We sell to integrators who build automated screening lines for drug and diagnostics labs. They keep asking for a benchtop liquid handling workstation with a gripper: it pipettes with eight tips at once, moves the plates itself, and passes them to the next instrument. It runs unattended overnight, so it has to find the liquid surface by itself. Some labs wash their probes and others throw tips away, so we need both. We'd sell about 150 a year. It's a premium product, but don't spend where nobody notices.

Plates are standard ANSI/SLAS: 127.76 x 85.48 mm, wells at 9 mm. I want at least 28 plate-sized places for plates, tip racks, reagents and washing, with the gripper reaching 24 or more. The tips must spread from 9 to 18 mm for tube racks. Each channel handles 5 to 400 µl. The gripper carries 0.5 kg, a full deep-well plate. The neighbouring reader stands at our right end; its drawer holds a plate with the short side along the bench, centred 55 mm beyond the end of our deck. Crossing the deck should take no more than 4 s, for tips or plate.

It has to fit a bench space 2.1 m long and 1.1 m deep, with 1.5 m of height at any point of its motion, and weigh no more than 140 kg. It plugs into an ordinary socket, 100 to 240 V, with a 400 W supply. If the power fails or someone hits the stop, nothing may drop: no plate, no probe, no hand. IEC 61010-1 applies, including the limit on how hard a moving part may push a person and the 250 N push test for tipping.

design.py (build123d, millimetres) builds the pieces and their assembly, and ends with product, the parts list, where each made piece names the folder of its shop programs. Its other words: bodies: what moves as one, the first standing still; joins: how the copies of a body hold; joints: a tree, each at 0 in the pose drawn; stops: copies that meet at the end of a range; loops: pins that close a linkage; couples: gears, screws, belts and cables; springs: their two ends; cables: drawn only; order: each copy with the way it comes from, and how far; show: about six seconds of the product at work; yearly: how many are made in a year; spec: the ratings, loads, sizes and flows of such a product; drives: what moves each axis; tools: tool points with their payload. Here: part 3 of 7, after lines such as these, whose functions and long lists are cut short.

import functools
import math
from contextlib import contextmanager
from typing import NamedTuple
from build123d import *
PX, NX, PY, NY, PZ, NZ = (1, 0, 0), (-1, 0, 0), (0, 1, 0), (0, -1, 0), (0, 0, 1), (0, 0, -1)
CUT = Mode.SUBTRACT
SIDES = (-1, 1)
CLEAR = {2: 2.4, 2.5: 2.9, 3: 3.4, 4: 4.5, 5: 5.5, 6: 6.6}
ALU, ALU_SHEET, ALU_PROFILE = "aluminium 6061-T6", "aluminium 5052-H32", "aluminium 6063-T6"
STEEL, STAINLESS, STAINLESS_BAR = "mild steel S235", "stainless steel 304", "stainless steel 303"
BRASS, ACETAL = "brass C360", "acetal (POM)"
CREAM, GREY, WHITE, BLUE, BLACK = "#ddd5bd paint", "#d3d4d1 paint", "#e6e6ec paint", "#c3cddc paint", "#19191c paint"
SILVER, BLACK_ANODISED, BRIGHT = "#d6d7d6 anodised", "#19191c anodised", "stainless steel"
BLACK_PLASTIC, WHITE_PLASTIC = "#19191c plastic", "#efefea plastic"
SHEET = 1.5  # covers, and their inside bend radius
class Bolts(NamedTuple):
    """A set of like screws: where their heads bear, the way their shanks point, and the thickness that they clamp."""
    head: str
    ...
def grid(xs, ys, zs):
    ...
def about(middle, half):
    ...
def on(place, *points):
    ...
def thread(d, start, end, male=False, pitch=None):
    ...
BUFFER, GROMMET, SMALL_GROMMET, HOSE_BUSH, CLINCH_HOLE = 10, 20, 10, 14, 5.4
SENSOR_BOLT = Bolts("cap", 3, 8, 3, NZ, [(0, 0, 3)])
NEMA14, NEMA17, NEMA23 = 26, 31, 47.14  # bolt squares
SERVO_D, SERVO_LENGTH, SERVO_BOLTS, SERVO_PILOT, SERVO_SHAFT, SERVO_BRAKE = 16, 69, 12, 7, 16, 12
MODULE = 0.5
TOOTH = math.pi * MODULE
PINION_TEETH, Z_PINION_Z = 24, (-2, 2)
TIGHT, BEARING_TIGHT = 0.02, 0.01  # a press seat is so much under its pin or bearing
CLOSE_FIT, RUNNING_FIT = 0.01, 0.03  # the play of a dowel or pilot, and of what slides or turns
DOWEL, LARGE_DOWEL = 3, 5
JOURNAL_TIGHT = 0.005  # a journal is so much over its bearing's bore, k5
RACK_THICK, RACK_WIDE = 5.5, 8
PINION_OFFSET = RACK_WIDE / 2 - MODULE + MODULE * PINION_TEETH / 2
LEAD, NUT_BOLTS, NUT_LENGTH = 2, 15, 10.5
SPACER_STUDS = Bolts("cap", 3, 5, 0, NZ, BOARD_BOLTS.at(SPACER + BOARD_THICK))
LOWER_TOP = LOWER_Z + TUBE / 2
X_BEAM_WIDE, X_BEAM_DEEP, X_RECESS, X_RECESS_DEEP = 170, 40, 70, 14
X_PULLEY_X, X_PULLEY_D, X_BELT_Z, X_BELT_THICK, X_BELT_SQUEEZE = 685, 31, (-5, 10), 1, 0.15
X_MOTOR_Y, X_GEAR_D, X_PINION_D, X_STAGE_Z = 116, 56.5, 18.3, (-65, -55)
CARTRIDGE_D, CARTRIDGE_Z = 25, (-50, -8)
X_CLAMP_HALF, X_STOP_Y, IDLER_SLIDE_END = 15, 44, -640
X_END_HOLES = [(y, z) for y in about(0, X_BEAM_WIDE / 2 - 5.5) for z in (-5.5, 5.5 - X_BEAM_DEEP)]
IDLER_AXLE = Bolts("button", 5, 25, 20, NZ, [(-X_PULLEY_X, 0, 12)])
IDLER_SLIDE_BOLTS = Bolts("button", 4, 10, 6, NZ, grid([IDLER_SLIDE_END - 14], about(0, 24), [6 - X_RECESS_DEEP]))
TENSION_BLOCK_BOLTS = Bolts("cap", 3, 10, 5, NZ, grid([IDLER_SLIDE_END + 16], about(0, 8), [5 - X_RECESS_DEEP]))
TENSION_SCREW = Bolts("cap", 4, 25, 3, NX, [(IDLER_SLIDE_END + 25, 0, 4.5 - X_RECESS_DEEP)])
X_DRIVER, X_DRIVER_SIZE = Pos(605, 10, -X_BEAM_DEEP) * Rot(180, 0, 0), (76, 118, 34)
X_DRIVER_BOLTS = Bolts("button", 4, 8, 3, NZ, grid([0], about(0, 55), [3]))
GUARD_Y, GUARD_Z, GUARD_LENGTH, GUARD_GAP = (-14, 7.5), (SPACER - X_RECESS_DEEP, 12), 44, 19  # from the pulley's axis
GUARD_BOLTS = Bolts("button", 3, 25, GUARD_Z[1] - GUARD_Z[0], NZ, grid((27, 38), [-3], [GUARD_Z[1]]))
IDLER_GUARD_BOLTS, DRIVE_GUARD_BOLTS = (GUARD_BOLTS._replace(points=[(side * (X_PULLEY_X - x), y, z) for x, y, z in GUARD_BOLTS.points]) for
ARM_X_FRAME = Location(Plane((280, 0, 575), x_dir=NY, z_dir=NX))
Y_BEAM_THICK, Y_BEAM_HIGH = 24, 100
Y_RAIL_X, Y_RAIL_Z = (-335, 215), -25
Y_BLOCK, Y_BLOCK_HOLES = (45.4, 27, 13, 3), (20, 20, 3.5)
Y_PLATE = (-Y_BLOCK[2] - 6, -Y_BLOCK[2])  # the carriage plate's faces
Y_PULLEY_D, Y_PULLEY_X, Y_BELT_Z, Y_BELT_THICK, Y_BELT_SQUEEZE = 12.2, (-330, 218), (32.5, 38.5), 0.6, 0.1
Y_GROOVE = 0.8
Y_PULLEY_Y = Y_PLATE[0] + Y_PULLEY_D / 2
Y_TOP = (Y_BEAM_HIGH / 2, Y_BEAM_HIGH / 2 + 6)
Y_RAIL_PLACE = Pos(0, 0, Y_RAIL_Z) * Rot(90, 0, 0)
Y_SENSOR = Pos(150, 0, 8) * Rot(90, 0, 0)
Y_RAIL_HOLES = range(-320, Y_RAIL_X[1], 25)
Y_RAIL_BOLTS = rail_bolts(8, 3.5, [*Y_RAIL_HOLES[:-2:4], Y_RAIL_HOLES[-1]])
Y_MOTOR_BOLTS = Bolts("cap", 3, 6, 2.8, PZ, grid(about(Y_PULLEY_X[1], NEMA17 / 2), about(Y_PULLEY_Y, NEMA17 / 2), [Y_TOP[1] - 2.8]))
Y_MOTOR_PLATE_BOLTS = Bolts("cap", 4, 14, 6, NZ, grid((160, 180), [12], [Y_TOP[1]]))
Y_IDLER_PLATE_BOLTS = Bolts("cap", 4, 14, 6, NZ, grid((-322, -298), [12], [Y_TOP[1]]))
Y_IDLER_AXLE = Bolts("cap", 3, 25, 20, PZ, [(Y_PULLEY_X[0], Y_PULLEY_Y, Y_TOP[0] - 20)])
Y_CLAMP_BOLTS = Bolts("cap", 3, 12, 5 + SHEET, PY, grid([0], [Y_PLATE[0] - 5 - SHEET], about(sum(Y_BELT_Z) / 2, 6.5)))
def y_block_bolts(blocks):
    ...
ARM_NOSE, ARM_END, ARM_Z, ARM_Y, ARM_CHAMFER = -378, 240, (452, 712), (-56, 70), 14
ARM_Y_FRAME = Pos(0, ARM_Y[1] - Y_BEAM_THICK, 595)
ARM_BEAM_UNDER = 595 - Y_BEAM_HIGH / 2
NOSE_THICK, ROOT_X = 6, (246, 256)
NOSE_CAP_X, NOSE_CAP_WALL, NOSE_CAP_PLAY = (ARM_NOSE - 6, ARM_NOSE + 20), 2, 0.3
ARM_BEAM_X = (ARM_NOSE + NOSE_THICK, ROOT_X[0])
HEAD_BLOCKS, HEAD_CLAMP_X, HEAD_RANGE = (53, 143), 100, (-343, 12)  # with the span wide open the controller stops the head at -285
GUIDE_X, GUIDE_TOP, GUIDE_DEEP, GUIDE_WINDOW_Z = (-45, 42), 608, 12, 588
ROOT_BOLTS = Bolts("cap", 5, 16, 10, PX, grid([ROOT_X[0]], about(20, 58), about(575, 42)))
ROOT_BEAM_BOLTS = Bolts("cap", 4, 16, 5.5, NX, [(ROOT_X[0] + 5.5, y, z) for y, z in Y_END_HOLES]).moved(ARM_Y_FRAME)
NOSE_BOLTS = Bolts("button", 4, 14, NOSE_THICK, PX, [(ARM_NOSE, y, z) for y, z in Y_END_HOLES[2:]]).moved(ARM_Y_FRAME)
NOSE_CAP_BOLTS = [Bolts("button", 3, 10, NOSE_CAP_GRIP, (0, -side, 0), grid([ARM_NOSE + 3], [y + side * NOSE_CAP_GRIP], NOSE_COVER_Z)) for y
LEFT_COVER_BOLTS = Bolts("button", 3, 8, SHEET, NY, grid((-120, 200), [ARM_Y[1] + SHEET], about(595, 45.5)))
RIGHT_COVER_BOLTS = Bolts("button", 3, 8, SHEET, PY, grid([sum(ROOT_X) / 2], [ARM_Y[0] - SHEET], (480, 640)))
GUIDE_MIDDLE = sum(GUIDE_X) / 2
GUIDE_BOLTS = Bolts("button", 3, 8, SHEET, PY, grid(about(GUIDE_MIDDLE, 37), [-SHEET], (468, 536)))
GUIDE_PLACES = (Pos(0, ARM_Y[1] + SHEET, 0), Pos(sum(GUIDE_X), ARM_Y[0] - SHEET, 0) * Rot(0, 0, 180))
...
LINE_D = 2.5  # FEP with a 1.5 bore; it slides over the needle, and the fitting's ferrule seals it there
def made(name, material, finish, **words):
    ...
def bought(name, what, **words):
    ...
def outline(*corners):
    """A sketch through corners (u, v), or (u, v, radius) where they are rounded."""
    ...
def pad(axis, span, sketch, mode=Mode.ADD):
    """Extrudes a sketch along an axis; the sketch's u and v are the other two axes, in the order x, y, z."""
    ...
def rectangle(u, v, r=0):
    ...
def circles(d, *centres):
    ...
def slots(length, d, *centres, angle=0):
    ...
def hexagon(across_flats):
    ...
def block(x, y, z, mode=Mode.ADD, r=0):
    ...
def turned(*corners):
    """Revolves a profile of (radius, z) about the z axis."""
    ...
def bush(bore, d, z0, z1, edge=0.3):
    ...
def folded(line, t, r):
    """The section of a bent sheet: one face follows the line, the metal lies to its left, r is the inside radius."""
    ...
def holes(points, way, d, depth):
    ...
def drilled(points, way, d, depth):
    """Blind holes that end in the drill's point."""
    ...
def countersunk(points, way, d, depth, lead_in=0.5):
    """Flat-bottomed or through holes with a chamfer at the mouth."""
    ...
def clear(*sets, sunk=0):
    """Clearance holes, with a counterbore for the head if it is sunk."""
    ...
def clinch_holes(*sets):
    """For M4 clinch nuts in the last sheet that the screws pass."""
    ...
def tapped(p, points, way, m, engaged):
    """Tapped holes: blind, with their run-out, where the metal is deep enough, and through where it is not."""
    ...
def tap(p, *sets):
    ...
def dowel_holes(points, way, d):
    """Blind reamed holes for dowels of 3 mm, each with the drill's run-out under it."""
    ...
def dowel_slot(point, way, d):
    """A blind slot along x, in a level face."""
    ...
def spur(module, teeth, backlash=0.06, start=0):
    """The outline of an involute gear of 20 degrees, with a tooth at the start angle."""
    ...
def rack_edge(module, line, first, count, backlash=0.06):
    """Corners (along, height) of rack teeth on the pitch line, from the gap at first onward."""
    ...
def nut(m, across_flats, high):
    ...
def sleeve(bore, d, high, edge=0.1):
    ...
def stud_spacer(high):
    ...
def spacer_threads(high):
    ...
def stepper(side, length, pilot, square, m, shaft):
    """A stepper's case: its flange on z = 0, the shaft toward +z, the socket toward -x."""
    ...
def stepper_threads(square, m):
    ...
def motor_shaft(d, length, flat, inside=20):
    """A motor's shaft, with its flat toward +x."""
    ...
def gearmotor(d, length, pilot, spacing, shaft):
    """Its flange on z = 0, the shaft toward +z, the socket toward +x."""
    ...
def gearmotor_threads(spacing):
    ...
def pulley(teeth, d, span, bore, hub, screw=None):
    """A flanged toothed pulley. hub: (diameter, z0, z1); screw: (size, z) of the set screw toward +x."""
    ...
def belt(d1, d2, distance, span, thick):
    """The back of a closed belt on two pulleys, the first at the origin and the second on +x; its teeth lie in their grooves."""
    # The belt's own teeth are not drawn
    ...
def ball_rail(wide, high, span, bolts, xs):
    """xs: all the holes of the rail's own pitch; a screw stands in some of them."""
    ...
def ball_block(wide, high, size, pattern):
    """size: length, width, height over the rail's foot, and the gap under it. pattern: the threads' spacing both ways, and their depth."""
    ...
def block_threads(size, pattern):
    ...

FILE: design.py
@made("Countershaft", STAINLESS_BAR, BRIGHT)
def make_countershaft():
    z0, z1 = X_STAGE_Z[0] - 1, X_BELT_Z[1] + 1.5
    with BuildPart() as p:
        bush(0, 8 + JOURNAL_TIGHT, z0, z1, 0.5)
        for span in ((z0, z0 + 12), (z1 - 16, z1)):
            block((3.5, 5), (-5, 5), span, CUT)
    return p.part


X_MOTOR = "stepper motor NEMA 23, 1.2 Nm 4.2 A 1.4 mH, with encoder"


@bought("X motor", X_MOTOR, finish=BLACK, grams=750, threads=stepper_threads(NEMA23, 4))
def make_x_motor():
    return stepper(56.4, 64, 38.1, NEMA23, 4, 6.35)


@bought("X motor shaft", X_MOTOR, finish="steel", grams=11)
def make_x_motor_shaft():
    return motor_shaft(6.35, 27, 0.5)


@bought("X driver", "closed-loop stepper drive 24 V, 4.2 A a phase, with torque limit, RS-485, bus in and out", finish=BLACK, grams=250)
def make_x_driver():
    (x, y, z), ear = X_DRIVER_SIZE, X_DRIVER_BOLTS.grip
    with BuildPart() as p:
        block(about(0, x / 2), about(0, y / 2), (0, ear), r=2)
        block(about(0, x / 2), about(0, y / 2 - 9), (ear, z), r=2)
        for at in X_DRIVER_PLUGS:
            block(about(at[0], 6), about(at[1], 12), (z - 6, z), CUT)
        clear(X_DRIVER_BOLTS)
    return p.part


@bought("X motor pulley", "toothed pulley GT3, 20 teeth, for 9 mm belt", finish="aluminium", grams=8, threads=[thread(3, (3.2, 0, 20), (8, 0, 20))])
def make_x_motor_pulley():
    return pulley(20, X_PINION_D, (15, 25), 6.35, None, (3, 20))


@bought("X reduction pulley", "toothed pulley GT3, 60 teeth, for 9 mm belt", finish="aluminium", grams=75, threads=[thread(4, (4, 0, -60), (26, 0, -60))])
def make_x_reduction_pulley():
    return pulley(60, X_GEAR_D, X_STAGE_Z, 8, (11, X_STAGE_Z[1], CARTRIDGE_Z[0]), (4, -60))


@bought("X pulley", "toothed pulley T5, 20 teeth, for 15 mm belt", finish="aluminium", grams=35, threads=[thread(4, (4, 0, 2.5), (14, 0, 2.5))])
def make_x_pulley():
    return pulley(20, X_PULLEY_D, (X_BELT_Z[0] - 0.5, X_BELT_Z[1] + 0.5), 8, (11, CARTRIDGE_Z[1], X_BELT_Z[0]), (4, 2.5))


X_IDLER = "idler pulley T5, 20 teeth, on sealed ball bearings"


@bought("X idler", X_IDLER, finish="aluminium", grams=35)
def make_x_idler():
    return pulley(20, X_PULLEY_D, (X_BELT_Z[0] - 0.5, X_BELT_Z[1]), 10.05, None)


@bought("X idler sleeve", X_IDLER, finish="steel", grams=10)
def make_x_idler_sleeve():
    with BuildPart() as p:
        turned((2.6, -8), (7, -8), (7, -7), (5, -7), (5, 11.5), (7, 11.5), (7, 12), (2.6, 12))
    return p.part


@bought("X belt", "toothed belt T5 2840, 15 mm, polyurethane with steel cord", finish="black rubber", material="rubber", grams=95)
def make_x_belt():
    return belt(X_PULLEY_D, X_PULLEY_D, 2 * X_PULLEY_X, X_BELT_Z, X_BELT_THICK)


@bought("X reduction belt", "toothed belt GT3 354, 9 mm", finish="black rubber", material="rubber", grams=9)
def make_x_reduction_belt():
    return belt(X_GEAR_D, X_PINION_D, X_MOTOR_Y, (X_STAGE_Z[0] + 0.5, X_STAGE_Z[1] - 0.5), 1.3)


@made("Idler slide", ALU, SILVER)
def make_idler_slide():
    span = (-X_RECESS_DEEP, 6 - X_RECESS_DEEP)
    with BuildPart() as p:
        block((-X_PULLEY_X - 12, IDLER_SLIDE_END), about(0, 32), span, r=3)
        pad("z", span, slots(6, CLEAR[4], *[p[:2] for p in IDLER_SLIDE_BOLTS.points]), CUT)
        tap(p, IDLER_AXLE, IDLER_GUARD_BOLTS)
    return p.part


@made("Nip guard", ACETAL, BLACK_PLASTIC)
def make_nip_guard():
    """Fills the belt's loop beside a pulley, so that no finger gets to where the belt runs on."""
    with BuildPart() as p:
        block((0, GUARD_LENGTH), GUARD_Y, GUARD_Z, r=1)
        pad("z", GUARD_Z, circles(2 * GUARD_GAP), CUT)
        clear(GUARD_BOLTS)
    return p.part


@made("Tension block", ALU, SILVER)
def make_tension_block():
    with BuildPart() as p:
        block((IDLER_SLIDE_END + 10, IDLER_SLIDE_END + 22), about(0, 13), (-X_RECESS_DEEP, 8.5 - X_RECESS_DEEP), r=1)
        clear(TENSION_BLOCK_BOLTS, sunk=4)
        tap(p, TENSION_SCREW)
    return p.part


# ---------------------------------------------------------------- Y module


def y_beam_section():
    half = Y_BEAM_HIGH / 2
    with BuildSketch() as s:
        add(rectangle((0, Y_BEAM_THICK), (-half, half), 1))
        add(rectangle((5, Y_BEAM_THICK - 3), (9 - half, half - 9), 3), mode=CUT)
    return s.sketch


def y_buffers(blocks, travel):
    return [(x + end + side * (Y_BLOCK[0] + BUFFER) / 2, 0, Y_RAIL_Z + 12) for x, end, side in zip(blocks, travel, SIDES)]


def y_beam(span, blocks, travel, *more):
    with BuildPart() as p:
        pad("x", span, y_beam_section())
        tap(p, Y_RAIL_BOLTS.moved(Y_RAIL_PLACE), Y_MOTOR_PLATE_BOLTS, Y_IDLER_PLATE_BOLTS, SENSOR_BOLT.moved(Y_SENSOR), Y_END_BOLT.moved(Y_CHAIN_FIXED), *more)
        tapped(p, y_buffers(blocks, travel), PY, 4, 5)
    return p.part


Y_GUIDE = "linear guide, 12 mm ball rail with two sealed blocks MGN12H"


@bought("Y rail", Y_GUIDE, finish="steel", grams=360)
def make_y_rail():
    return ball_rail(12, 8, Y_RAIL_X, Y_RAIL_BOLTS, Y_RAIL_HOLES)


@bought("Y rail block", Y_GUIDE, finish="steel", grams=54, threads=block_threads(Y_BLOCK, Y_BLOCK_HOLES))
def make_y_rail_block():
    return ball_block(12, 8, Y_BLOCK, Y_BLOCK_HOLES)


Y_MOTOR = "stepper motor NEMA 17, 0.44 Nm 1.5 A, with encoder"


@bought("Y motor", Y_MOTOR, finish=BLACK, grams=315, threads=stepper_threads(NEMA17, 3))
def make_y_motor():
    return stepper(42, 48, 22, NEMA17, 3, 5)


@bought("Y motor shaft", Y_MOTOR, finish="steel", grams=7)
def make_y_motor_shaft():
    return motor_shaft(5, 25, 0.5)


@bought("Y pulley", "toothed pulley GT2, 20 teeth, for 6 mm belt", finish="aluminium", grams=6, threads=[thread(3, (2.5, 0, 43.5), (7, 0, 43.5))])
def make_y_pulley():
    return pulley(20, Y_PULLEY_D, (Y_BELT_Z[0] - 0.5, Y_BELT_Z[1] + 0.5), 5, (14, Y_BELT_Z[1] + 1, 47), (3, 43.5))


Y_IDLER = "idler pulley GT2, 20 teeth, on ball bearings"


@bought("Y idler", Y_IDLER, finish="aluminium", grams=4)
def make_y_idler():
    return pulley(20, Y_PULLEY_D, (Y_BELT_Z[0] - 0.5, Y_BELT_Z[1] + 0.5), 6.05, None)


@bought("Y idler sleeve", Y_IDLER, finish="steel", grams=4)
def make_y_idler_sleeve():
    with BuildPart() as p:
        turned((1.6, 30), (4, 30), (4, 30.5), (3, 30.5), (3, 40.5), (4.5, 40.5), (4.5, Y_TOP[0]), (1.6, Y_TOP[0]))
    return p.part


@bought("Y belt", "toothed belt GT2 1136, 6 mm", finish="black rubber", material="rubber", grams=9)
def make_y_belt():
    return belt(Y_PULLEY_D, Y_PULLEY_D, Y_PULLEY_X[1] - Y_PULLEY_X[0], Y_BELT_Z, Y_BELT_THICK)

@made("Y motor plate", ALU, SILVER)
def make_y_motor_plate():
    x, y = Y_PULLEY_X[1], Y_PULLEY_Y
    with BuildPart() as p:
        pad("z", Y_TOP, outline((152, 0, 2), (x - 34, 0, 6), (x - 22, y - 21, 3), (x + 22, y - 21, 3), (x + 22, Y_BEAM_THICK - 1, 2), (152, Y_BEAM_THICK - 1, 2)))
        pad("z", Y_TOP, circles(22.4, (x, y)), CUT)
        clear(Y_MOTOR_PLATE_BOLTS)
        clear(Y_MOTOR_BOLTS, sunk=4)
    return p.part


@made("Y idler plate", ALU, SILVER)
def make_y_idler_plate():
    x, y = Y_PULLEY_X[0], Y_PULLEY_Y
    with BuildPart() as p:
        pad("z", Y_TOP, outline((x - 8, y - 8, 3), (x + 8, y - 8, 3), (x + 22, 0, 6), (x + 44, 0, 2), (x + 44, Y_BEAM_THICK - 1, 2), (x - 8, Y_BEAM_THICK - 1, 2)))
        pad("z", Y_TOP, slots(6, CLEAR[4], *[p[:2] for p in Y_IDLER_PLATE_BOLTS.points]), CUT)
        tap(p, Y_IDLER_AXLE)
    return p.part


def belt_seat(p, place):
    """Grooves for eleven teeth of a GT2 belt, and the threads of its clamp."""
    x, y, z = (place * Pos(0, Y_PLATE[0], sum(Y_BELT_Z) / 2)).position
    pad("y", (y, y + Y_GROOVE), slots(6, 1.4, *[(x + 2 * k, z) for k in range(-5, 6)], angle=90), CUT)
    tap(p, Y_CLAMP_BOLTS.moved(place))


@made("Y belt clamp", ALU, SILVER)
def make_y_belt_clamp():
    y, (z0, z1) = Y_PLATE[0], Y_BELT_Z
    with BuildPart() as p:
        block(about(0, 12), (y - 5, y), (z0 - 7, z1 + 7))
        block(about(0, 12), (y - Y_BELT_THICK + Y_BELT_SQUEEZE, y), (z0 - 0.25, z1 + 0.25), CUT)
        clear(Y_CLAMP_BOLTS)
    return p.part


def chain_end(size, bolts):
    """Its joint is at the origin, its floor on z = 0; the cables leave toward +x and are tied to its tines."""
    wide, high, _, length = size
    with BuildPart() as p:
        pad("y", about(0, wide / 2), outline((0, 0, 1), (length, 0), (length, 0.6 * high, 1), (0.4 * length, high, 2), (0, high, 3)))
        block((0, length), about(0, wide / 2 - 0.16 * wide), (CHAIN_FLOOR, high), CUT)
        holes([(x, y, 0) for x, y, _ in bolts.points], PZ, CLEAR[3], CHAIN_FLOOR)
    return p.part


@bought("Y chain end", "end link of an energy chain 10 x 7 inside, R18", finish=BLACK_PLASTIC, material="PA6-GF30", grams=2)
def make_y_chain_end():
    return chain_end(Y_CHAIN, Y_END_BOLT)


@made("Y chain bracket", STAINLESS, BRIGHT)
def make_y_chain_bracket():
    y, z, x1 = Y_PLATE[0] - 5, Y_BRACKET_Z - SHEET, Y_JOINT + Y_CHAIN[3]
    with BuildPart() as p:
        pad("x", (-8, x1), folded([(y, Y_BELT_Z[0] - 8), (y, z), (Y_LANE + Y_CHAIN[0] / 2, z)], SHEET, SHEET))
        pad("y", (y - SHEET, y), outline((8, 0), (8, Y_TOP[0], 4), (x1, z - 8), (x1, 0)), CUT)
        block((-8, Y_JOINT), (Y_LANE - Y_CHAIN[0] / 2 - 1, Y_BEAM_THICK), (z, z + SHEET), CUT)
        clear(Y_CLAMP_BOLTS)
        holes(Y_END_BOLT.moved(Y_CHAIN_MOVING).at(CHAIN_FLOOR), NZ, CLEAR[3], SHEET)
    return p.part


# ---------------------------------------------------------------- Pipetting arm


@made("Arm beam", ALU_PROFILE, SILVER)
def make_arm_beam():
    back = ARM_Y_FRAME.inverse()
    with BuildPart() as p:
        add(y_beam(ARM_BEAM_X, HEAD_BLOCKS, HEAD_RANGE, *[b.moved(back) for b in (ROOT_BEAM_BOLTS, NOSE_BOLTS, LEFT_COVER_BOLTS, TRAY_BOLTS, MOTOR_ANGLE_BOLTS)]))
        slot, hole = on(back, *MOTOR_ANGLE_DOWELS)
        dowel_holes([hole], PZ, DOWEL + CLOSE_FIT)
        dowel_slot(slot, PZ, DOWEL + CLOSE_FIT)
        pad("z", (Y_BEAM_HIGH / 2 - 10, Y_BEAM_HIGH / 2), slots(44, 8, (GUIDE_MIDDLE, 13)), CUT)
        pad("y", (Y_BEAM_THICK - 4, Y_BEAM_THICK), slots(44, 16, (GUIDE_MIDDLE, GUIDE_WINDOW_Z - ARM_Y_FRAME.position.Z)), CUT)
    return p.part


@made("Arm root", ALU, SILVER)
def make_arm_root():
    """Carries the beam and the rear bearings of the eight Z shafts."""
    with BuildPart() as p:
        pad("x", ROOT_X, outline((ARM_Y[0], 456, 2), (30, 456, 2), (88, 520, 6), (88, 660, 2), (ARM_Y[0], 660, 2)))
        pad("x", ROOT_X, rectangle((-24, 30), (545, 635), 8), CUT)
        holes(shaft_seats(ROOT_X[0]), PX, 6.1, SHAFT_BEARING_X[0] - ROOT_X[0])
        countersunk(shaft_seats(ROOT_X[1]), NX, 7.05, ROOT_X[1] - SHAFT_BEARING_X[0])  # bearings 683, against a shoulder, in retaining compound
        clear(ROOT_BOLTS)
        clear(ROOT_BEAM_BOLTS, sunk=5)
        tap(p, RIGHT_COVER_BOLTS)
    return p.part


@made("Arm nose", ALU, CREAM)
def make_arm_nose():
    (y0, y1), z0, z1, c = ARM_Y, ARM_Z[0], ARM_Z[1] - SHEET, ARM_CHAMFER
    with BuildPart() as p:
        pad("x", (ARM_NOSE, ARM_BEAM_X[0]), outline((y0, z0, 1), (y1, z0, 1), (y1, z1 - c, 5), (y1 - c, z1, 5), (y0 + c, z1, 5), (y0, z1 - c, 5)))
        pad("x", (ARM_NOSE, ARM_BEAM_X[0]), rectangle(about(0, PINION_OFFSET + 10), (z0 - 10, SHAFT_LEVELS[-1] + 10), 6), CUT)  # for the Z servos' brakes
        clear(NOSE_BOLTS)
        tap(p, *NOSE_CAP_BOLTS)
    return p.part


def arm_section(grow, low):
    """The outside of the arm's covers, grown on the sides and the top."""
    y0, y1, top, c = ARM_Y[0] - SHEET - grow, ARM_Y[1] + SHEET + grow, ARM_Z[1] + grow, ARM_CHAMFER + 0.6 * (SHEET + grow)
    r = 4 + SHEET + grow
    return outline((y0, low), (y1, low), (y1, top - c, r), (y1 - c, top, r), (y0 + c, top, r), (y0, top - c, r))


@made("Nose cap", "PA12", "#dcdad0 paint")
def make_nose_cap():
    (x0, x1), wall = NOSE_CAP_X, NOSE_CAP_WALL
    with BuildPart() as p:
        pad("x", NOSE_CAP_X, arm_section(NOSE_CAP_PLAY + wall, ARM_Z[0]))
        fillet(p.edges().group_by(Axis.X)[0].sort_by(Axis.Z)[1:], 3)
        pad("x", (x0 + wall, x1), arm_section(NOSE_CAP_PLAY, ARM_Z[0] - 1), CUT)
        for b in NOSE_CAP_BOLTS:
            pad("y", (b.at(wall)[0][1], b.at(b.grip - SHEET)[0][1]), circles(6, *[(x, z) for x, _, z in b.points]))
        clear(*NOSE_CAP_BOLTS)
    return p.part


def arm_cover(side, end):
    """One half of the arm's cover; the halves meet along the top."""
    y, middle, top = ARM_Y[side > 0], sum(ARM_Y) / 2, ARM_Z[1] - SHEET
    line = [(y, ARM_Z[0]), (y, top - ARM_CHAMFER), (y - side * ARM_CHAMFER, top), (middle + side * 0.3, top)]
    guide = GUIDE_BOLTS.moved(GUIDE_PLACES[side < 0])
    with BuildPart() as p:
        pad("x", (ARM_NOSE, end), folded(line[::-side], SHEET, 4))
        block((ARM_END, end + 1), (-100, 100), (660, ARM_Z[1]), CUT)
        pad("y", about(y, 3), slots(44, 16, (GUIDE_MIDDLE, GUIDE_WINDOW_Z)), CUT)
        block((190, 234), about(ARCH_Y, 17), (top, ARM_Z[1]), CUT, 4)
        clear(LEFT_COVER_BOLTS if side > 0 else RIGHT_COVER_BOLTS)
        clear(guide, NOSE_CAP_BOLTS[side > 0])
        holes(ARCH_FOOT_BOLTS[side > 0].at(ARCH_THICK), NZ, 4.2, SHEET)
    return p.part


@made("Left arm cover", ALU_SHEET, CREAM)
def make_left_arm_cover():
    return arm_cover(1, ARM_END)


@made("Right arm cover", ALU_SHEET, "#c4c4bf paint")
def make_right_arm_cover():
    return arm_cover(-1, ROOT_X[1] - 0.5)


@made("Line guide", ACETAL, BLACK_PLASTIC)
def make_line_guide():
    """Four lines and their sense leads run down inside it."""
    with BuildPart() as p:
        pad("y", (0, GUIDE_DEEP), rectangle(GUIDE_X, (ARM_Z[0], GUIDE_TOP)))
        pad("y", (0, GUIDE_DEEP - 2), rectangle(about(GUIDE_MIDDLE, 31), (ARM_Z[0] - 20, GUIDE_TOP - 8), 6), CUT)
        tap(p, GUIDE_BOLTS)
    return p.part


@made("Board tray", ALU_SHEET, SILVER)
def make_board_tray():
    with BuildPart() as p:
        pad("x", (-266, 234), folded([(TRAY_Y + TRAY_THICK, 455), (TRAY_Y + TRAY_THICK, ARM_BEAM_UNDER), (44, ARM_BEAM_UNDER)], TRAY_THICK, TRAY_THICK))
        clear(TRAY_BOLTS)
        tap(p, SPACER_STUDS.moved(*ARM_BOARDS))
    return p.part


def arch_cheek(side):
    """Its foot laps over the arm's chamfer."""
    y, z, edge = ARCH_Y + side * ARCH_HALF, ARM_Z[1], ARM_Y[side > 0] - side * (ARM_CHAMFER - 1)
    with BuildPart() as p:
        pad("x", ARCH_FOOT_X, folded([(y, z + 8), (y, z), (edge, z), (edge + side * ARCH_SKIRT, z - ARCH_SKIRT)][::side], ARCH_THICK, ARCH_THICK))
        span = (y, y + side * ARCH_THICK)
        pad("y", span, outline((ARCH_FOOT_X[0], z + 7), *ARCH_TOP, *ARCH_UNDER, (ARCH_FOOT_X[1], z + 7)))
        pad("y", span, outline(*ARCH_WINDOW), CUT)
        pad("y", span, circles(CLEAR[4], *ARCH_SPACERS, *CONDUIT_BOLTS), CUT)
        clear(ARCH_FOOT_BOLTS[side > 0])
    return p.part


@made("Left arch cheek", ALU_SHEET, WHITE)
def make_left_arch_cheek():
    return arch_cheek(1)


@made("Right arch cheek", ALU_SHEET, WHITE)
def make_right_arch_cheek():
    return arch_cheek(-1)


@bought("Arch spacer", "hexagon spacer M4 x 40, tapped through", finish="aluminium", grams=4, threads=[thread(4, (0, 0, 0), (0, 0, 2 * ARCH_HALF))])
def make_arch_spacer():
    return nut(4, 8, 2 * ARCH_HALF)


def conduit_thread(start, end, male=False):
    return [thread(CONDUIT_THREAD[0], start, end, male, CONDUIT_THREAD[1])]


@bought("Conduit end", "conduit fitting M25", finish=BLACK_PLASTIC, grams=15, threads=conduit_thread((0, 0, 0), (0, 0, -12), True))
def make_conduit_end():
    r, thread_r = CONDUIT_D / 2 + 0.2, CONDUIT_THREAD[0] / 2
    with BuildPart() as p:
        turned((9.5, -12), (thread_r, -12), (thread_r, 0), (17, 0), (17, 5), (14.5, 5), (14.5, 10), (16, 10), (16, 28, 2), (r, 28), (r, 5), (9.5, 5))
    return p.part


@made("Conduit block", ACETAL, WHITE_PLASTIC, threads=conduit_thread(*[(CONDUIT_X, ARCH_Y, z) for z in CONDUIT_Z]))
def make_conduit_block():
    with BuildPart() as p:
        block(about(CONDUIT_X - 0.5, 23), about(ARCH_Y, ARCH_HALF), CONDUIT_Z, r=1)
        pad("z", CONDUIT_Z, circles(CONDUIT_THREAD[0], (CONDUIT_X, ARCH_Y)), CUT)
        for side in SIDES:
            tapped(p, [(x, ARCH_Y + side * ARCH_HALF, z) for x, z in CONDUIT_BOLTS], (0, -side, 0), 4, 8)
    return p.part


# ---------------------------------------------------------------- Head


@made("Head plate", ALU, SILVER)
def make_head_plate():
    (x0, x1), (z0, z1), x = HEAD_PLATE_X, HEAD_Z, HEAD_CLAMP_X
    y = ARM_Y_FRAME.position.Y
    with BuildPart() as p:
        pad("y", (y + Y_PLATE[0], y + Y_PLATE[1]), outline((x0, z0), (x1, z0), (x1, z1 + 12, 3), (x + 24, z1 + 12, 6), (x + 13, 642, 3), (x - 13, 642, 3), (x - 24, z1, 6), (x0, z1)))
        clear(y_block_bolts(HEAD_BLOCKS).moved(ARM_Y_FRAME), sunk=4)
        tap(p, *HEAD_END_BOLTS)
        belt_seat(p, ARM_Y_FRAME * Pos(x, 0, 0))
    return p.part


def head_rods(x):
    return [(x, y, z) for y, z in (*BUSH_RODS, STEADY_ROD)]


@made("Head rear plate", ALU, SILVER)
def make_head_rear_plate():
    x = HEAD_PLATE_X[1]
    with BuildPart() as p:
        pad("x", (x, x + 6), rectangle((-CAGE_HALF, 34), (HEAD_Z[0] - 1, CAGE_Z[1]), 2))
        countersunk(head_rods(x), PX, HEAD_ROD_D - TIGHT, 6)  # the rods are pressed in until they meet the press's table
        clear(FIRST_CAGE_BOLTS, HEAD_END_BOLTS[1])
    return p.part


@made("Head front plate", ALU, SILVER)
def make_head_front_plate():
    x = HEAD_PLATE_X[0] - 6
    with BuildPart() as p:
        pad("x", (x, x + 6), rectangle((-33, 34), (HEAD_Z[0] - 1, CAGE_Z[1]), 2))
        countersunk(head_rods(x + 6), NX, HEAD_ROD_D + TIGHT, 6)  # slides off the rods
        holes([(x, *SPAN_SCREW)], PX, 22.2, 2)
        holes([(x, *SPAN_SCREW)], PX, 6.5, 6)
        clear(SCREW_MOTOR_BOLTS.moved(SPAN_MOTOR), HEAD_END_BOLTS[0])
        tap(p, SENSOR_BOLT.moved(SPAN_SENSOR))
    return p.part


@bought("Head rod", "hardened and ground shaft 6 h6", finish="steel", material="hardened shaft steel")
def make_head_rod():
    return sleeve(0, HEAD_ROD_D, HEAD_PLATE_X[1] - HEAD_PLATE_X[0] + 12, 0.5)


SCREW_MOTOR = "stepper motor NEMA 14, 0.18 Nm 0.8 A, with lead screw 5 x 2 and nut"


@bought("Screw motor", SCREW_MOTOR, finish=BLACK, grams=175, threads=stepper_threads(NEMA14, 3))
def make_screw_motor():
    return stepper(35, 34, 22, NEMA14, 3, 5)


@bought("Lead screw", SCREW_MOTOR, finish=BRIGHT, grams=19)
def make_lead_screw():
    with BuildPart() as p:
        bush(0, 5, -20, 104, 0.5)
    return p.part


@bought("Lead nut", SCREW_MOTOR, finish="brass", grams=6)
def make_lead_nut():
    with BuildPart() as p:
        pad("z", (-2, 0), slots(NUT_BOLTS - 4, 9.5, (0, 0)))
        bush(0, 9, -NUT_LENGTH, -1)
        holes([(0, 0, 0)], NZ, 5.05, NUT_LENGTH)
        clear(NUT_FLANGE_BOLTS)
    return p.part


@made("Cage half", ACETAL, WHITE_PLASTIC)
def make_cage_half():
    """Two of these, dowelled face to face, hold a rack, its pinion and a bush. Each has every seat, so that one shape serves all channels."""
    t, slot = CAGE_THICK / 2, (RACK_WIDE + RACK_PLAY) / 2
    seats = [(side * PINION_OFFSET, z) for _, side, z in CHANNELS]
    bushes = [(side * y, z) for y, z in BUSH_RODS for side in SIDES]
    pivot = [(t / 2, CAGE_HALF, LINK_Z)]
    with BuildPart() as p:
        pad("x", (0, t), rectangle(about(0, CAGE_HALF), CAGE_Z, 2))
        for side in SIDES:
            pad("x", (0, t), rectangle((side * CAGE_WAIST, side * (CAGE_HALF + 5)), CAGE_WAIST_Z, 4), CUT)
        pad("x", (0, (RACK_THICK + RACK_PLAY) / 2), outline((-slot, CAGE_Z[0] - 9), (slot, CAGE_Z[0] - 9), (slot, CAGE_LEDGE), (7.5, CAGE_LEDGE, 1.6), (7.5, CAGE_Z[1] + 9),
                                                     (-7.5, CAGE_Z[1] + 9), (-7.5, CAGE_LEDGE, 1.6), (-slot, CAGE_LEDGE)), CUT)
        pad("x", (0, 2.1), circles(13.6, *seats), CUT)
        pad("x", (0, t), circles(7.6, *seats), CUT)
        pad("x", (0, BUSH_FLANGE[1] / 2), circles(BUSH_FLANGE[0] + 0.5, *bushes), CUT)
        pad("x", (0, t), circles(BUSH_SEAT, *bushes), CUT)
        pad("x", (0, t), slots(*STEADY_SLOT, STEADY_ROD, SPAN_SCREW), CUT)
        holes(CAGE_DOWELS, PX, 2 - TIGHT, t)
        clear(CAGE_BOLTS, sunk=t)
        tap(p, CAGE_BOLTS.moved(Rot(0, 0, 180)))
        tapped(p, CAGE_FACE_HOLES, NX, 2, 4)
        holes(pivot, NY, 2, 4.8)
        drilled(pivot, NY, 1.6, 5.8)
    return p.part


@made("Cage bush", "phosphor bronze", "bronze")
def make_cage_bush():
    """Two cages long, so that the probe stays upright: the cages take the two rods in turn, and the tail runs free in the next cage."""
    t, bore, seat, tail = CAGE_THICK / 2, BUSH_BORE / 2, BUSH_SEAT / 2 + 0.03, BUSH_SEAT / 2 - 0.5
    r, half = BUSH_FLANGE[0] / 2, BUSH_FLANGE[1] / 2
    with BuildPart() as p:
        turned((bore, -t), (seat - 0.3, -t), (seat, 0.3 - t), (seat, -half), (r, -half), (r, half), (seat, half), (seat, t - 0.6), (tail, t), (tail, 3 * t - 0.4), (tail - 0.3, 3 * t - 0.1), (bore, 3 * t - 0.1))
    return p.part


@made("Z pinion", BRASS, "brass")
def make_z_pinion():
    with BuildPart() as p:
        pad("z", Z_PINION_Z, spur(MODULE, PINION_TEETH))
        bush(0, 7.5, -4.2, 4.2)
        block(about(0, SHAFT_SQUARE / 2 + 0.03), about(0, SHAFT_SQUARE / 2 + 0.03), (-5, 5), CUT)
    return p.part


def z_rack_gaps():
    """The lowest gap."""
    below = math.ceil((Z_TRAVEL + 3) / TOOTH)
    return SHAFT_LEVELS[0] - below * TOOTH, below + math.ceil((SHAFT_LEVELS[-1] + 4 - SHAFT_LEVELS[0]) / TOOTH)


@made("Z rack", STAINLESS_BAR, "#7d756d steel")
def make_z_rack():
    half = RACK_WIDE / 2
    teeth = [(y, z) for z, y in rack_edge(MODULE, half - MODULE, *z_rack_gaps())]
    with BuildPart() as p:
        pad("x", about(0, RACK_THICK / 2), outline((-half, RACK_Z[1]), (-half, RACK_Z[0]), (half, RACK_Z[0]), *teeth, (half, RACK_Z[1])))
        holes([(0, -half, CAGE_LEDGE + 1)], PY, 2 - TIGHT, RACK_WIDE)
        tap(p, HOLDER_BOLTS)
    return p.part


@made("Z shaft", STAINLESS_BAR, BRIGHT)
def make_z_shaft():
    """Its ball bearing is pressed against the step at the rear; the front journal floats in a bush, and its cone leads the square into the pinion."""
    length, step, r, corner = SHAFT_X[1] - SHAFT_X[0], SHAFT_BEARING_X[0] - SHAFT_X[0], JOURNAL / 2, 0.75 * SHAFT_SQUARE
    free, tight = r - 0.005, r + JOURNAL_TIGHT / 2
    with BuildPart() as p:
        turned((0, 0), (free - 0.3, 0), (free, 0.3), (free, FRONT_JOURNAL), (corner, FRONT_JOURNAL + 3), (corner, step - 4), (1.95, step - 4), (1.95, step), (tight, step), (tight, length - 0.3), (tight - 0.3, length), (0, length))
        block(about(0, SHAFT_SQUARE / 2), about(0, SHAFT_SQUARE / 2), (0, length), Mode.INTERSECT)
        block((r - 0.3, JOURNAL), (-2, 2), (0, 6), CUT)
    return p.part


@bought("Shaft coupling", "Oldham coupling 12.7 x 16, bores 3, 0.5 Nm, offset to 0.8", finish="aluminium", grams=5,
        threads=[thread(3, (JOURNAL / 2, 0, z), (COUPLING_D / 2, 0, z)) for z in about(0, COUPLING_GRUB)])
def make_shaft_coupling():
    """Passes torque only, so that the gearhead's bearing carries no side load."""
    # Hubs and disc are drawn as one
    half = COUPLING_LENGTH / 2
    with BuildPart() as p:
        for span in ((-half, -1.5), (-1.5, 1.5), (1.5, half)):
            bush(0, COUPLING_D, *span)
        for side in SIDES:
            holes([(0, 0, side * half)], (0, 0, -side), JOURNAL, 6)
        holes(grid([0], [0], about(0, COUPLING_GRUB)), PX, 3, COUPLING_D)
    return p.part


def shaft_seats(x):
    return [(x, side * PINION_OFFSET, z) for _, side, z in CHANNELS]


@made("Shaft plate", ALU, SILVER)
def make_shaft_plate():
    """Carries the front bushes of the eight Z shafts."""
    span = (SHAFT_PLATE_X, SHAFT_PLATE_X + SHAFT_PLATE_THICK)
    with BuildPart() as p:
        pad("x", span, rectangle(about(0, SHAFT_PLATE_HALF), (SHAFT_LEVELS[0] - 8, SHAFT_LEVELS[-1] + 8), 4))
        countersunk(shaft_seats(span[1]), NX, SHAFT_BUSH_SEAT, SHAFT_PLATE_THICK, 0.3)
        tapped(p, SHAFT_PLATE_BOLTS.at(MOTOR_ANGLE_THICK + SHAFT_SPACER), PX, 3, SHAFT_PLATE_THICK)
    return p.part


def flanged_bush(bore, seat, long, flange):
    """Its flange, (diameter, thickness), lies under z = 0."""
    (d, thick), r = flange, seat / 2
    with BuildPart() as p:
        turned((bore / 2 + 0.3, -thick), (d / 2, -thick), (d / 2, 0), (r, 0), (r, long - 0.4), (r - 0.3, long), (bore / 2, long), (bore / 2, 0.3 - thick))
    return p.part


@bought("Shaft bush", "flanged polymer plain bearing 3 x 4.5 x 5", finish="#3a3a3c plastic", material=ACETAL, grams=0.1)
def make_shaft_bush():
    return flanged_bush(JOURNAL + 0.04, SHAFT_BUSH_SEAT + 0.04, 4.25, (7.5, 0.75))


@bought("Shaft spacer", "hexagon spacer M3 x 20, male and female", finish="brass", grams=4, threads=spacer_threads(SHAFT_SPACER))
def make_shaft_spacer():
    return stud_spacer(SHAFT_SPACER)


@bought("Bearing 683 outer ring", "BEARING 683")
def make_bearing_683_outer_ring():
    return sleeve(4.4, 7, 3, 0.3)


@bought("Bearing 683 inner ring", "BEARING 683")
def make_bearing_683_inner_ring():
    return sleeve(3, 4.3, 3)


SERVO = "DC servo gearmotor 16 mm, 24 V 10 W, planetary gearbox 21:1, with encoder"


@bought("Servo", SERVO, finish=BLACK, grams=68, threads=gearmotor_threads(SERVO_BOLTS))
def make_servo():
    return gearmotor(SERVO_D, SERVO_LENGTH, SERVO_PILOT, SERVO_BOLTS, JOURNAL)


@bought("Servo shaft", SERVO, finish="steel", grams=1.4)
def make_servo_shaft():
    return motor_shaft(JOURNAL, SERVO_SHAFT, 0.3, 10)


Z_SERVO = SERVO + " and spring-applied brake 3 mNm, 24 V 1.2 W"


@bought("Z servo", Z_SERVO, finish=BLACK, grams=82, threads=gearmotor_threads(SERVO_BOLTS))
def make_z_servo():
    """Its brake holds ten times the weight of rack and probe when the motor rail drops."""
    with BuildPart() as p:
        add(gearmotor(SERVO_D, SERVO_LENGTH, SERVO_PILOT, SERVO_BOLTS, JOURNAL))
        bush(0, SERVO_D, -SERVO_LENGTH - SERVO_BRAKE, -SERVO_LENGTH)
    return p.part


@bought("Z servo shaft", Z_SERVO, finish="steel", grams=1.4)
def make_z_servo_shaft():
    return motor_shaft(JOURNAL, Z_SERVO_SHAFT, 0.3, 10)


def motor_angle_section():
    x, z, t = MOTOR_ANGLE_X, ARM_BEAM_UNDER, MOTOR_ANGLE_THICK
    return outline((x + t, z), (x - 30, z), (x - 30, z - t), (x, z - t), (x, 453), (x + t, 453))


@made("Motor angle", ALU_PROFILE, SILVER)
def make_motor_angle():
    with BuildPart() as p:
        pad("y", (-SHAFT_PLATE_HALF, ARM_Y[1] - 2), motor_angle_section())
        holes(shaft_seats(MOTOR_ANGLE_X), PX, SERVO_PILOT + 0.05, MOTOR_ANGLE_THICK)
        holes(SHAFT_PLATE_BOLTS.points, PX, FLOATING_HOLE, MOTOR_ANGLE_THICK)
        holes(MOTOR_ANGLE_DOWELS, NZ, DOWEL - TIGHT, MOTOR_ANGLE_THICK)
        pad("x", about(MOTOR_ANGLE_X + 3, 3), rectangle((27, 43), (459, 535), 5), CUT)
        clear(MOTOR_ANGLE_BOLTS, SERVO_FACE_BOLTS.moved(*Z_MOTORS))
    return p.part


def scissor_link(knees, knee_hole):
    with BuildPart() as p:
        pad("z", (0, LINK_THICK), slots(len(knees) * LINK_HALF, LINK_WIDE, (sum(knees) / 2, 0)))
        pad("z", (0, LINK_THICK), circles(LINK_HOLE), CUT)
        pad("z", (0, LINK_THICK), circles(knee_hole, *[(x, 0) for x in knees]), CUT)
    return p.part


@made("Span link", STAINLESS, BRIGHT)
def make_span_link():
    """The rivets are set fast in these inner links."""
    return scissor_link(about(0, LINK_HALF), RIVET_SHANK + CLOSE_FIT)


@made("Span end link", STAINLESS, BRIGHT)
def make_span_end_link():
    return scissor_link([LINK_HALF], RIVET_SHANK + CLOSE_FIT)


@made("Outer span link", STAINLESS, BRIGHT)
def make_outer_span_link():
    """Turns on the rivets' shoulders."""
    return scissor_link(about(0, LINK_HALF), LINK_HOLE)


@made("Outer end link", STAINLESS, BRIGHT)
def make_outer_end_link():
    return scissor_link([LINK_HALF], LINK_HOLE)


@bought("Link pivot", "hardened and ground shoulder screw 3 x 4 with M2 thread", finish="blackened steel", material="alloy steel 42CrMo4",
        threads=[thread(2, (0, 0, 0), (0, 0, -4), True)])
def make_link_pivot():
    with BuildPart() as p:
        turned((0, -4), (0.8, -4), (1, -3.8), (1, 0), (LINK_JOURNAL / 2, 0), (LINK_JOURNAL / 2, 4), (2.5, 4), (2.5, 5.8), (2.3, 6), (0, 6))
        pad("z", (4.8, 6), hexagon(2), CUT)
    return p.part


@bought("Link spacer", "nylon spacer 3.1 x 4 x 1.5", finish=WHITE_PLASTIC, material="PA6")
def make_link_spacer():
    return sleeve(LINK_SPACER_BORE, LINK_SPACER_D, LINK_SPACER)


def span_rivet(*tail):
    """Its shoulder ends on z = 0; tail: the shank's corners from there on."""
    (d, high), r = RIVET_HEAD, LINK_JOURNAL / 2
    with BuildPart() as p:
        turned((0, RIVET_SHOULDER + high), (d / 2, RIVET_SHOULDER + high), (d / 2, RIVET_SHOULDER), (r, RIVET_SHOULDER), (r, 0), (RIVET_SHANK / 2, 0), *tail)
    return p.part


@made("Span rivet", "brass C260", "brass", set=True)
def make_span_rivet():
    """A shoulder rivet, spun over on the inner link only: the outer link keeps 0.03 on the shoulder and 0.15 under the head."""
    (d, high), z = RIVET_SET_HEAD, -LINK_THICK
    return span_rivet((RIVET_SHANK / 2, z), (d / 2, z), (d / 2, z - high + 0.3), (d / 2 - 0.3, z - high), (0, z - high))


@made("Tip holder", ALU, BLACK_ANODISED)
def make_tip_holder():
    """Its cheeks fit over the ground rack and keep the probe on its pitch; the line comes in through the web."""
    (back, web), seat, (z0, z1), foot = HOLDER_WEB, -RACK_WIDE / 2, HOLDER_Z, HOLDER_Z[0] + HOLDER_FOOT
    with BuildPart() as p:
        pad("x", about(0, HOLDER_WIDE / 2), outline((back, z0, 1), (HOLDER_TOE, z0, 1), (HOLDER_TOE, foot, 1), (web, foot, 1.6), (web, RACK_Z[0], 1.6),
                                                    (seat + HOLDER_CHEEK, RACK_Z[0], 1), (seat + HOLDER_CHEEK, z1, 1), (back, z1, 1)))
        chamfer([e for face in p.faces().filter_by(Axis.X) for e in face.edges()], HOLDER_BEVEL)  # so that neighbours slide past each other
        block(about(0, (RACK_THICK + RACK_SEAT_PLAY) / 2), (seat, seat + HOLDER_CHEEK), (RACK_Z[0], z1), CUT)
        clear(HOLDER_BOLTS)
        holes([(0, 0, z0)], PZ, INSULATOR_D, HOLDER_FOOT)
        holes([(0, back, BOOT_Z)], PY, BOOT_HOLE, seat - back)
    return p.part


@bought("Probe insulator", "insulating shoulder washer M4, 5.5 x 1.9", finish=BLACK_PLASTIC, material="PPS-GF40", grams=0.1)
def make_probe_insulator():
    """Two of them keep the probe, which senses the liquid's level, off its holder."""
    return flanged_bush(4.02, INSULATOR_D - 0.02, HOLDER_FOOT / 2 - 0.1, (7.6, INSULATOR_FLANGE))


@bought("Line fitting", "compression fitting for 2.5 mm tube, M4 female, with PTFE ferrule", finish=BRIGHT, material="stainless steel 316",
        threads=[thread(4, (0, 0, 0), (0, 0, FITTING_THREAD))])
def make_line_fitting():
    """Its body is the probe's nut; its cap squeezes the ferrule onto the line, and the line onto the needle."""
    with BuildPart() as p:
        pad("z", (0, FITTING_HIGH / 2), hexagon(7))
        bush(0, 5, 1, FITTING_HIGH - 1)
        pad("z", (FITTING_HIGH / 2 + 0.5, FITTING_HIGH), hexagon(6))
        holes([(0, 0, 0)], PZ, 4, FITTING_THREAD)
        holes([(0, 0, 0)], PZ, LINE_D + 0.05, FITTING_HIGH)
    return p.part

@bought("Line boot", "strain relief boot for 2.5 mm tube, 4 mm hole in 6 mm plate", finish="black rubber", material="rubber", grams=0.2)
def make_line_boot():
    """Grips the line, and keeps the hanging loop's pull and bending off the fitting."""
    r, bore, thick = BOOT_HOLE / 2, LINE_D / 2, HOLDER_WEB[1] - HOLDER_WEB[0]
    with BuildPart() as p:
        turned((bore + 0.3, -thick - 1), (r - 0.1, -thick - 1), (r + 0.4, -thick), (r, -thick), (r, 0), (r + 1, 0), (r + 1, 1.5), (bore + 0.6, 8), (bore, 8), (bore, 1 - thick))
    return p.part


ADAPTER_THREAD = (1.5, FITTING_Z + FITTING_THREAD - 0.4 - COLLAR_Z)


@made("Tip adapter", "stainless steel 316", BRIGHT, threads=[thread(4, (0, 0, ADAPTER_THREAD[0]), (0, 0, ADAPTER_THREAD[1]), True)])
def make_tip_adapter():
    """Adapter, sleeve, cone and needle are laser welded all round into one probe, without filler, and then passivated."""
    seat, floor, (relief, top) = SLEEVE_D / 2 + 0.025, SLEEVE_SEAT - COLLAR_HIGH, ADAPTER_THREAD
    with BuildPart() as p:
        turned((SLEEVE_BORE / 2, floor + 0.26), (SLEEVE_BORE / 2, top), (1.5, top), (2, top - 0.5), (2, relief), (1.5, relief), (1.5, 0), (3.5, 0), (3.5, -COLLAR_HIGH), (seat, -COLLAR_HIGH), (seat, floor))
    return p.part


@made("Probe sleeve", "stainless steel 316", BRIGHT)
def make_probe_sleeve():
    with BuildPart() as p:
        pad("z", SLEEVE_Z, circles(SLEEVE_D))
        pad("z", SLEEVE_Z, circles(SLEEVE_BORE), CUT)
    return p.part


@made("Tip cone", "stainless steel 316", BRIGHT)
def make_tip_cone():
    """Takes a disposable tip. Its back taper leads it up through the stripper's notch."""
    seat, floor = SLEEVE_D / 2 + 0.025, CONE_HIGH - SLEEVE_SEAT
    with BuildPart() as p:
        turned((0.75, 0), (1.6, 0), (2.1, 1), (2.6, CONE_HIGH - 2), (1.9, CONE_HIGH), (seat, CONE_HIGH), (seat, floor), (0.75, floor - 0.28))
    return p.part


@bought("Needle", "stainless capillary 1.5 x 1.1, drawn to a 0.4 bore", finish=BRIGHT, material="stainless steel 316")
def make_needle():
    with BuildPart() as p:
        turned((0.55, 0), (0.73, 0), (0.73, 4 - NEEDLE_LENGTH), (0.4, -NEEDLE_LENGTH), (0.2, -NEEDLE_LENGTH), (0.55, 4 - NEEDLE_LENGTH))
    return p.part


# ---------------------------------------------------------------- Rear housing


def wall(side):
    (x0, x1), (z0, z1), r = HOUSING_X, HOUSING_Z, 2
    span, y = (side * WALL_Y, side * HOUSING_Y), side * HOUSING_Y
    lower = [(BOX_X, z0, r)] if side < 0 else [(x1, z0, r), (x1, BOX_Z[0]), (BOX_X, BOX_Z[0], r)]
    with BuildPart() as p:
        pad("y", span, outline((x0, z0, r), *lower, (BOX_X, BOX_Z[1], r), (x1, BOX_Z[1]), (x1, z1, r), (x0, z1, r)))
        clear(x_beam_end_bolts(side))
        tap(p, HOUSING_BOLTS, FRONT_PANEL_BOLTS, TOP_COVER_BOLTS, REAR_BOX_BOLTS)
        tap(p, BACK_PANEL_BOLTS._replace(points=[q for q in BACK_PANEL_BOLTS.points if q[1] * side > 0]))
        for m, some in ((5, SIDE_BOLTS), (4, [END_CAP_SCREW]), (3, BOX_END_BOLTS)):
            pad("y", span, circles(m, *some), CUT)
        if side < 0:
            holes([SWITCH_AT], PY, PANEL_HOLE, WALL_THICK)
            holes([WASH_PUMP_AT], PY, 44, WALL_THICK)
            holes([WASH_TUBE_HOLE], PY, HOSE_BUSH, WALL_THICK)
            tap(p, WASH_PUMP_BOLTS, MAINS_WALL_BOLTS, WALL_SCREWS)
            clear(WALL_EARTH)
        else:
            tap(p, BLANK_SCREWS)
    return p.part


def x_beam_end_bolts(side):
    return Bolts("cap", 5, 20, WALL_THICK, (side, 0, 0), [(-side * HOUSING_Y, y, z) for y, z in X_END_HOLES]).moved(ARM_X_FRAME)


@made("Right wall", ALU, GREY)
def make_right_wall():
    return wall(-1)


@made("Left wall", ALU, GREY)
def make_left_wall():
    return wall(1)


@made("Front panel", ALU_SHEET, GREY)
def make_front_panel():
    """Shelf, front and floor of the lower housing in one."""
    x, z, top, (lip_x, lip_z) = HOUSING_X[0], HOUSING_Z[0], SLOT_Z[0] - SHEET, SLOT_LIP
    with BuildPart() as p:
        pad("y", about(0, HOUSING_Y), folded([(HOUSING_X[1] - 8, z), (x, z), (x, top), (lip_x, top), (lip_x, lip_z)], SHEET, SHEET))
        for span, end in (((-HOUSING_Y, BAY_Y - 2), BOX_X), ((BAY_Y + 2, HOUSING_Y), HOUSING_X[1])):
            pad("y", span, folded([(end - SHEET, LOWER_TOP + LIP), (end - SHEET, z), (HOUSING_X[1] - 8, z)], SHEET, SHEET))
        for side in SIDES:
            beside_wall = (side * (WALL_Y - 0.5), side * HOUSING_Y)
            block((x - SHEET, lip_x + 1), beside_wall, (top - 4, lip_z), CUT)
            block(((BOX_X, HOUSING_X[1])[side > 0] - 4, BOX_X), beside_wall, (LOWER_TOP, LOWER_TOP + LIP), CUT)
        pad("x", (x - SHEET, x), rectangle(*PUMP_WINDOW, 4), CUT)
        holes([FEED_HOLE], PX, GROMMET, SHEET)
        holes([FLOOR_HOLE], PZ, GROMMET, SHEET)
        clinch_holes(PUMP_PLATE_BOLTS, FLOOR_LIP_BOLTS)
        clear(FRONT_PANEL_BOLTS, HOUSING_BOLTS, FLOOR_EARTH)
    return p.part


def vents(y, z, count, length=50):
    return slots(length, 4, *[(y + 10 * k, z) for k in range(count)], angle=90)


@made("Back panel", ALU_SHEET, GREY)
def make_back_panel():
    x, span = HOUSING_X[1], (BOX_X, BOX_X + SHEET)
    with BuildPart() as p:
        pad("z", (LOWER_TOP, BOX_Z[0] - 2), folded([(x, HOUSING_Y), (x, BAY_Y), (BOX_X, BAY_Y), (BOX_X, -HOUSING_Y)], SHEET, SHEET))
        clear(BACK_PANEL_BOLTS, FLOOR_LIP_BOLTS, MAINS_LIP_BOLTS, SUPPLY_BOLTS, INLET_BOLTS, RELAY_BOLTS, TERMINAL_BOLTS, HOST_BOLTS, FUSE_BOLTS, EARTH_BOLT)
        clinch_holes(BOX_LIP_BOLTS)
        pad("x", span, rectangle(about(INLET_AT[0], 14), about(INLET_AT[1], 22), 2), CUT)  # IEC 60320 C14
        pad("x", span, rectangle(about(HOST_AT[0], 9), about(HOST_AT[1], 5), 1.5), CUT)  # D-sub 9
        pad("x", span, circles(13.5, FUSE_AT), CUT)
        pad("x", span, vents(-710, 388, 8), CUT)
        pad("x", span, vents(-600, MAINS_Z[0] + 15, 18, 14), CUT)
        pad("x", (x, x + SHEET), vents(-330, 170, 16), CUT)
        holes([GRIPPER_OUTLET], NX, PANEL_HOLE, SHEET)
    return p.part


@made("Mains cover", ALU_SHEET, SILVER)
def make_mains_cover():
    """With the back panel and the right wall it shuts in inlet, switch and supply; its lips stiffen the panel."""
    x, (y0, y1), (z0, z1), back, root = MAINS_X, MAINS_Y, MAINS_Z, BOX_X - SHEET, 2 * SHEET
    line = [(back, z0 - LIP), (back, z0), (x, z0), (x, z1), (back, z1), (back, z1 + LIP)]
    with BuildPart() as p:
        pad("y", (y0 + root + 0.5, y1 - root), folded(line[::-1], SHEET, SHEET))
        pad("z", (z0 + root, z1 - root), folded([(back, y1), (x, y1), (x, y0 + SHEET), (x - 25, y0 + SHEET)], SHEET, SHEET))
        holes([(*MAINS_OUTLET, z0)], PZ, GROMMET, SHEET)
        clinch_holes(MAINS_LIP_BOLTS)
        clear(MAINS_WALL_BOLTS)
    return p.part


@made("Rear box", ALU_SHEET, "#c2c3bf paint")
def make_rear_box():
    x, (z0, z1), lip = HOUSING_X[1] + 2, BOX_Z, HOUSING_X[1] + SHEET
    with BuildPart() as p:
        pad("y", about(0, HOUSING_Y), folded([(x, z1), (BOX_X, z1), (BOX_X, z0), (lip, z0), (lip, z0 - LIP - 2)], SHEET, SHEET))
        block((lip, lip + 4), (-HOUSING_Y, BAY_Y + 6), (z0 - LIP - 2, z0), CUT)
        block((lip, lip + 4), (WALL_Y - 0.5, HOUSING_Y), (z0 - LIP - 2, z0), CUT)
        block((x, BOX_X + SHEET), (-HOUSING_Y, 0.5 - WALL_Y), (z0 - SHEET, z0 + 4), CUT)
        pad("x", (BOX_X, BOX_X + SHEET), slots(54, 5, *[(FAN_AT[0] + 8 * k, FAN_AT[1]) for k in range(-3, 4)], angle=90), CUT)
        holes([CONDUIT_INLET], NX, 32.5, SHEET)
        clear(REAR_BOX_BOLTS, BOX_LIP_BOLTS, FAN_BOLTS, BOX_EARTH)
    return p.part


@made("Top cover", ALU_SHEET, WHITE)
def make_top_cover():
    (x0, x1), z, low = HOUSING_X, HOUSING_Z[1], SLOT_Z[1] + SHEET
    with BuildPart() as p:
        pad("y", about(0, HOUSING_Y), folded([(SLOT_LIP[0], low), (x0, low), (x0, z), (x1, z), (x1, BOX_Z[1] + 2)], SHEET, SHEET))
        for span in ((-HOUSING_Y, 36 - X_PULLEY_X), (WALL_Y - 0.5, HOUSING_Y)):  # the X motor and the left wall
            block((x0 - SHEET, SLOT_LIP[0]), span, (SLOT_Z[1], low + 2), CUT)
        clear(TOP_COVER_BOLTS)
    return p.part


@made("Box end", ALU_SHEET, "#b9bab4 paint")
def make_box_end():
    with BuildPart() as p:
        pad("y", about(0, SHEET / 2), rectangle(BOX_END_X, (BOX_Z[0] - SHEET, BOX_Z[1] + SHEET), 1.5))
        pad("y", about(0, SHEET), circles(CLEAR[3], *BOX_END_BOLTS), CUT)
    return p.part


def end_cap(side):
    """A barrel-shaped shell over the end of the X beam; the lobe that stands in front of the wall is closed."""
    inner, outer, wall = side * HOUSING_Y, side * (HOUSING_Y + END_CAP_THICK), 3
    rim = outline(*END_CAP_OUTLINE)
    with BuildPart() as room:
        pad("y", (inner, outer - side * wall), offset(rim, -wall, mode=Mode.PRIVATE))
        fillet(room.edges().group_by(Axis.Y)[-(side > 0)], 14 - wall)
        block((180, HOUSING_X[0] + 2), (inner, inner + side * wall), (400, 770), CUT)
    with BuildPart() as p:
        pad("y", (inner, outer), rim)
        fillet(p.edges().group_by(Axis.Y)[-(side > 0)], 14)
        add(room.part, mode=CUT)
        pad("y", (inner, outer - side), circles(14, END_CAP_SCREW))
        pad("y", (inner, outer), circles(11, *SIDE_BOLTS), CUT)
        pad("y", (inner, outer), circles(CLEAR[4] + 0.3, END_CAP_SCREW), CUT)
        pad("y", (inner + side * 5, outer), circles(8.5, END_CAP_SCREW), CUT)
    return p.part


@made("Right end cap", "PA12", GREY)
def make_right_end_cap():
    return end_cap(-1)


@made("Left end cap", "PA12", GREY)
def make_left_end_cap():
    return end_cap(1)


@bought("Jack sleeve", "hollow adjusting screw M10 x 37, bore 5.5, hexagon socket 6", finish="zinc steel", material="free-cutting steel 11SMnPb30",
        threads=[thread(10, (0, 0, 0), (0, 0, JACK_LENGTH), True)])
def make_jack_sleeve():
    """Screwed in until it meets the housing's wall, it takes up the weldment's error; the screw through it clamps metal on metal."""
    with BuildPart() as p:
        bush(CLEAR[5], 10, 0, JACK_LENGTH, 0.6)
        pad("z", (JACK_LENGTH - 5, JACK_LENGTH), hexagon(JACK_KEY), CUT)
    return p.part


# ---------------------------------------------------------------- Supply and switches


def panel_unit(bolts, at, size, m=3):
    """A bought case on the inside of the mains bay; size: along y, z and x."""
    with BuildPart() as p:
        block((BOX_X - size[2], BOX_X), about(at[0], size[0] / 2), about(at[1], size[1] / 2), r=1)
        holes(bolts.at(SHEET), NX, m, 6)
    return p.part


@bought("Power supply", "enclosed power supply with fan, 100-240 V to 24 V 17 A 400 W", finish="aluminium", grams=1100, threads=SUPPLY_BOLTS.threads(6))
def make_power_supply():
    y, z = SUPPLY_AT
    with BuildPart() as p:
        add(panel_unit(SUPPLY_BOLTS, SUPPLY_AT, (215, 115, 50), 4))
        block((BOX_X - 50, BOX_X - 24), (y - 107.5, y - 92), about(z, 58), CUT)
        pad("x", (BOX_X - 50, BOX_X - 49), slots(70, 4, *[(y + 9 * k, z) for k in range(-7, 11)], angle=90), CUT)
    return p.part


@bought("Mains inlet", "IEC 60320 C14 inlet 250 V 6 A with filter and two fuses T5A", finish=BLACK_PLASTIC, grams=90, threads=INLET_BOLTS.threads(6))
def make_mains_inlet():
    y, z = INLET_AT
    with BuildPart() as p:
        add(panel_unit(INLET_BOLTS, INLET_AT, (50, 52, 48)))
        pad("x", (BOX_X - 16, BOX_X), outline((y - 12, z), (y + 12, z), (y + 12, z + 12), (y + 7, z + 17), (y - 7, z + 17), (y - 12, z + 12)), CUT)
        block((BOX_X - 1, BOX_X), about(y, 11), (z - 17, z - 6), CUT)
    return p.part
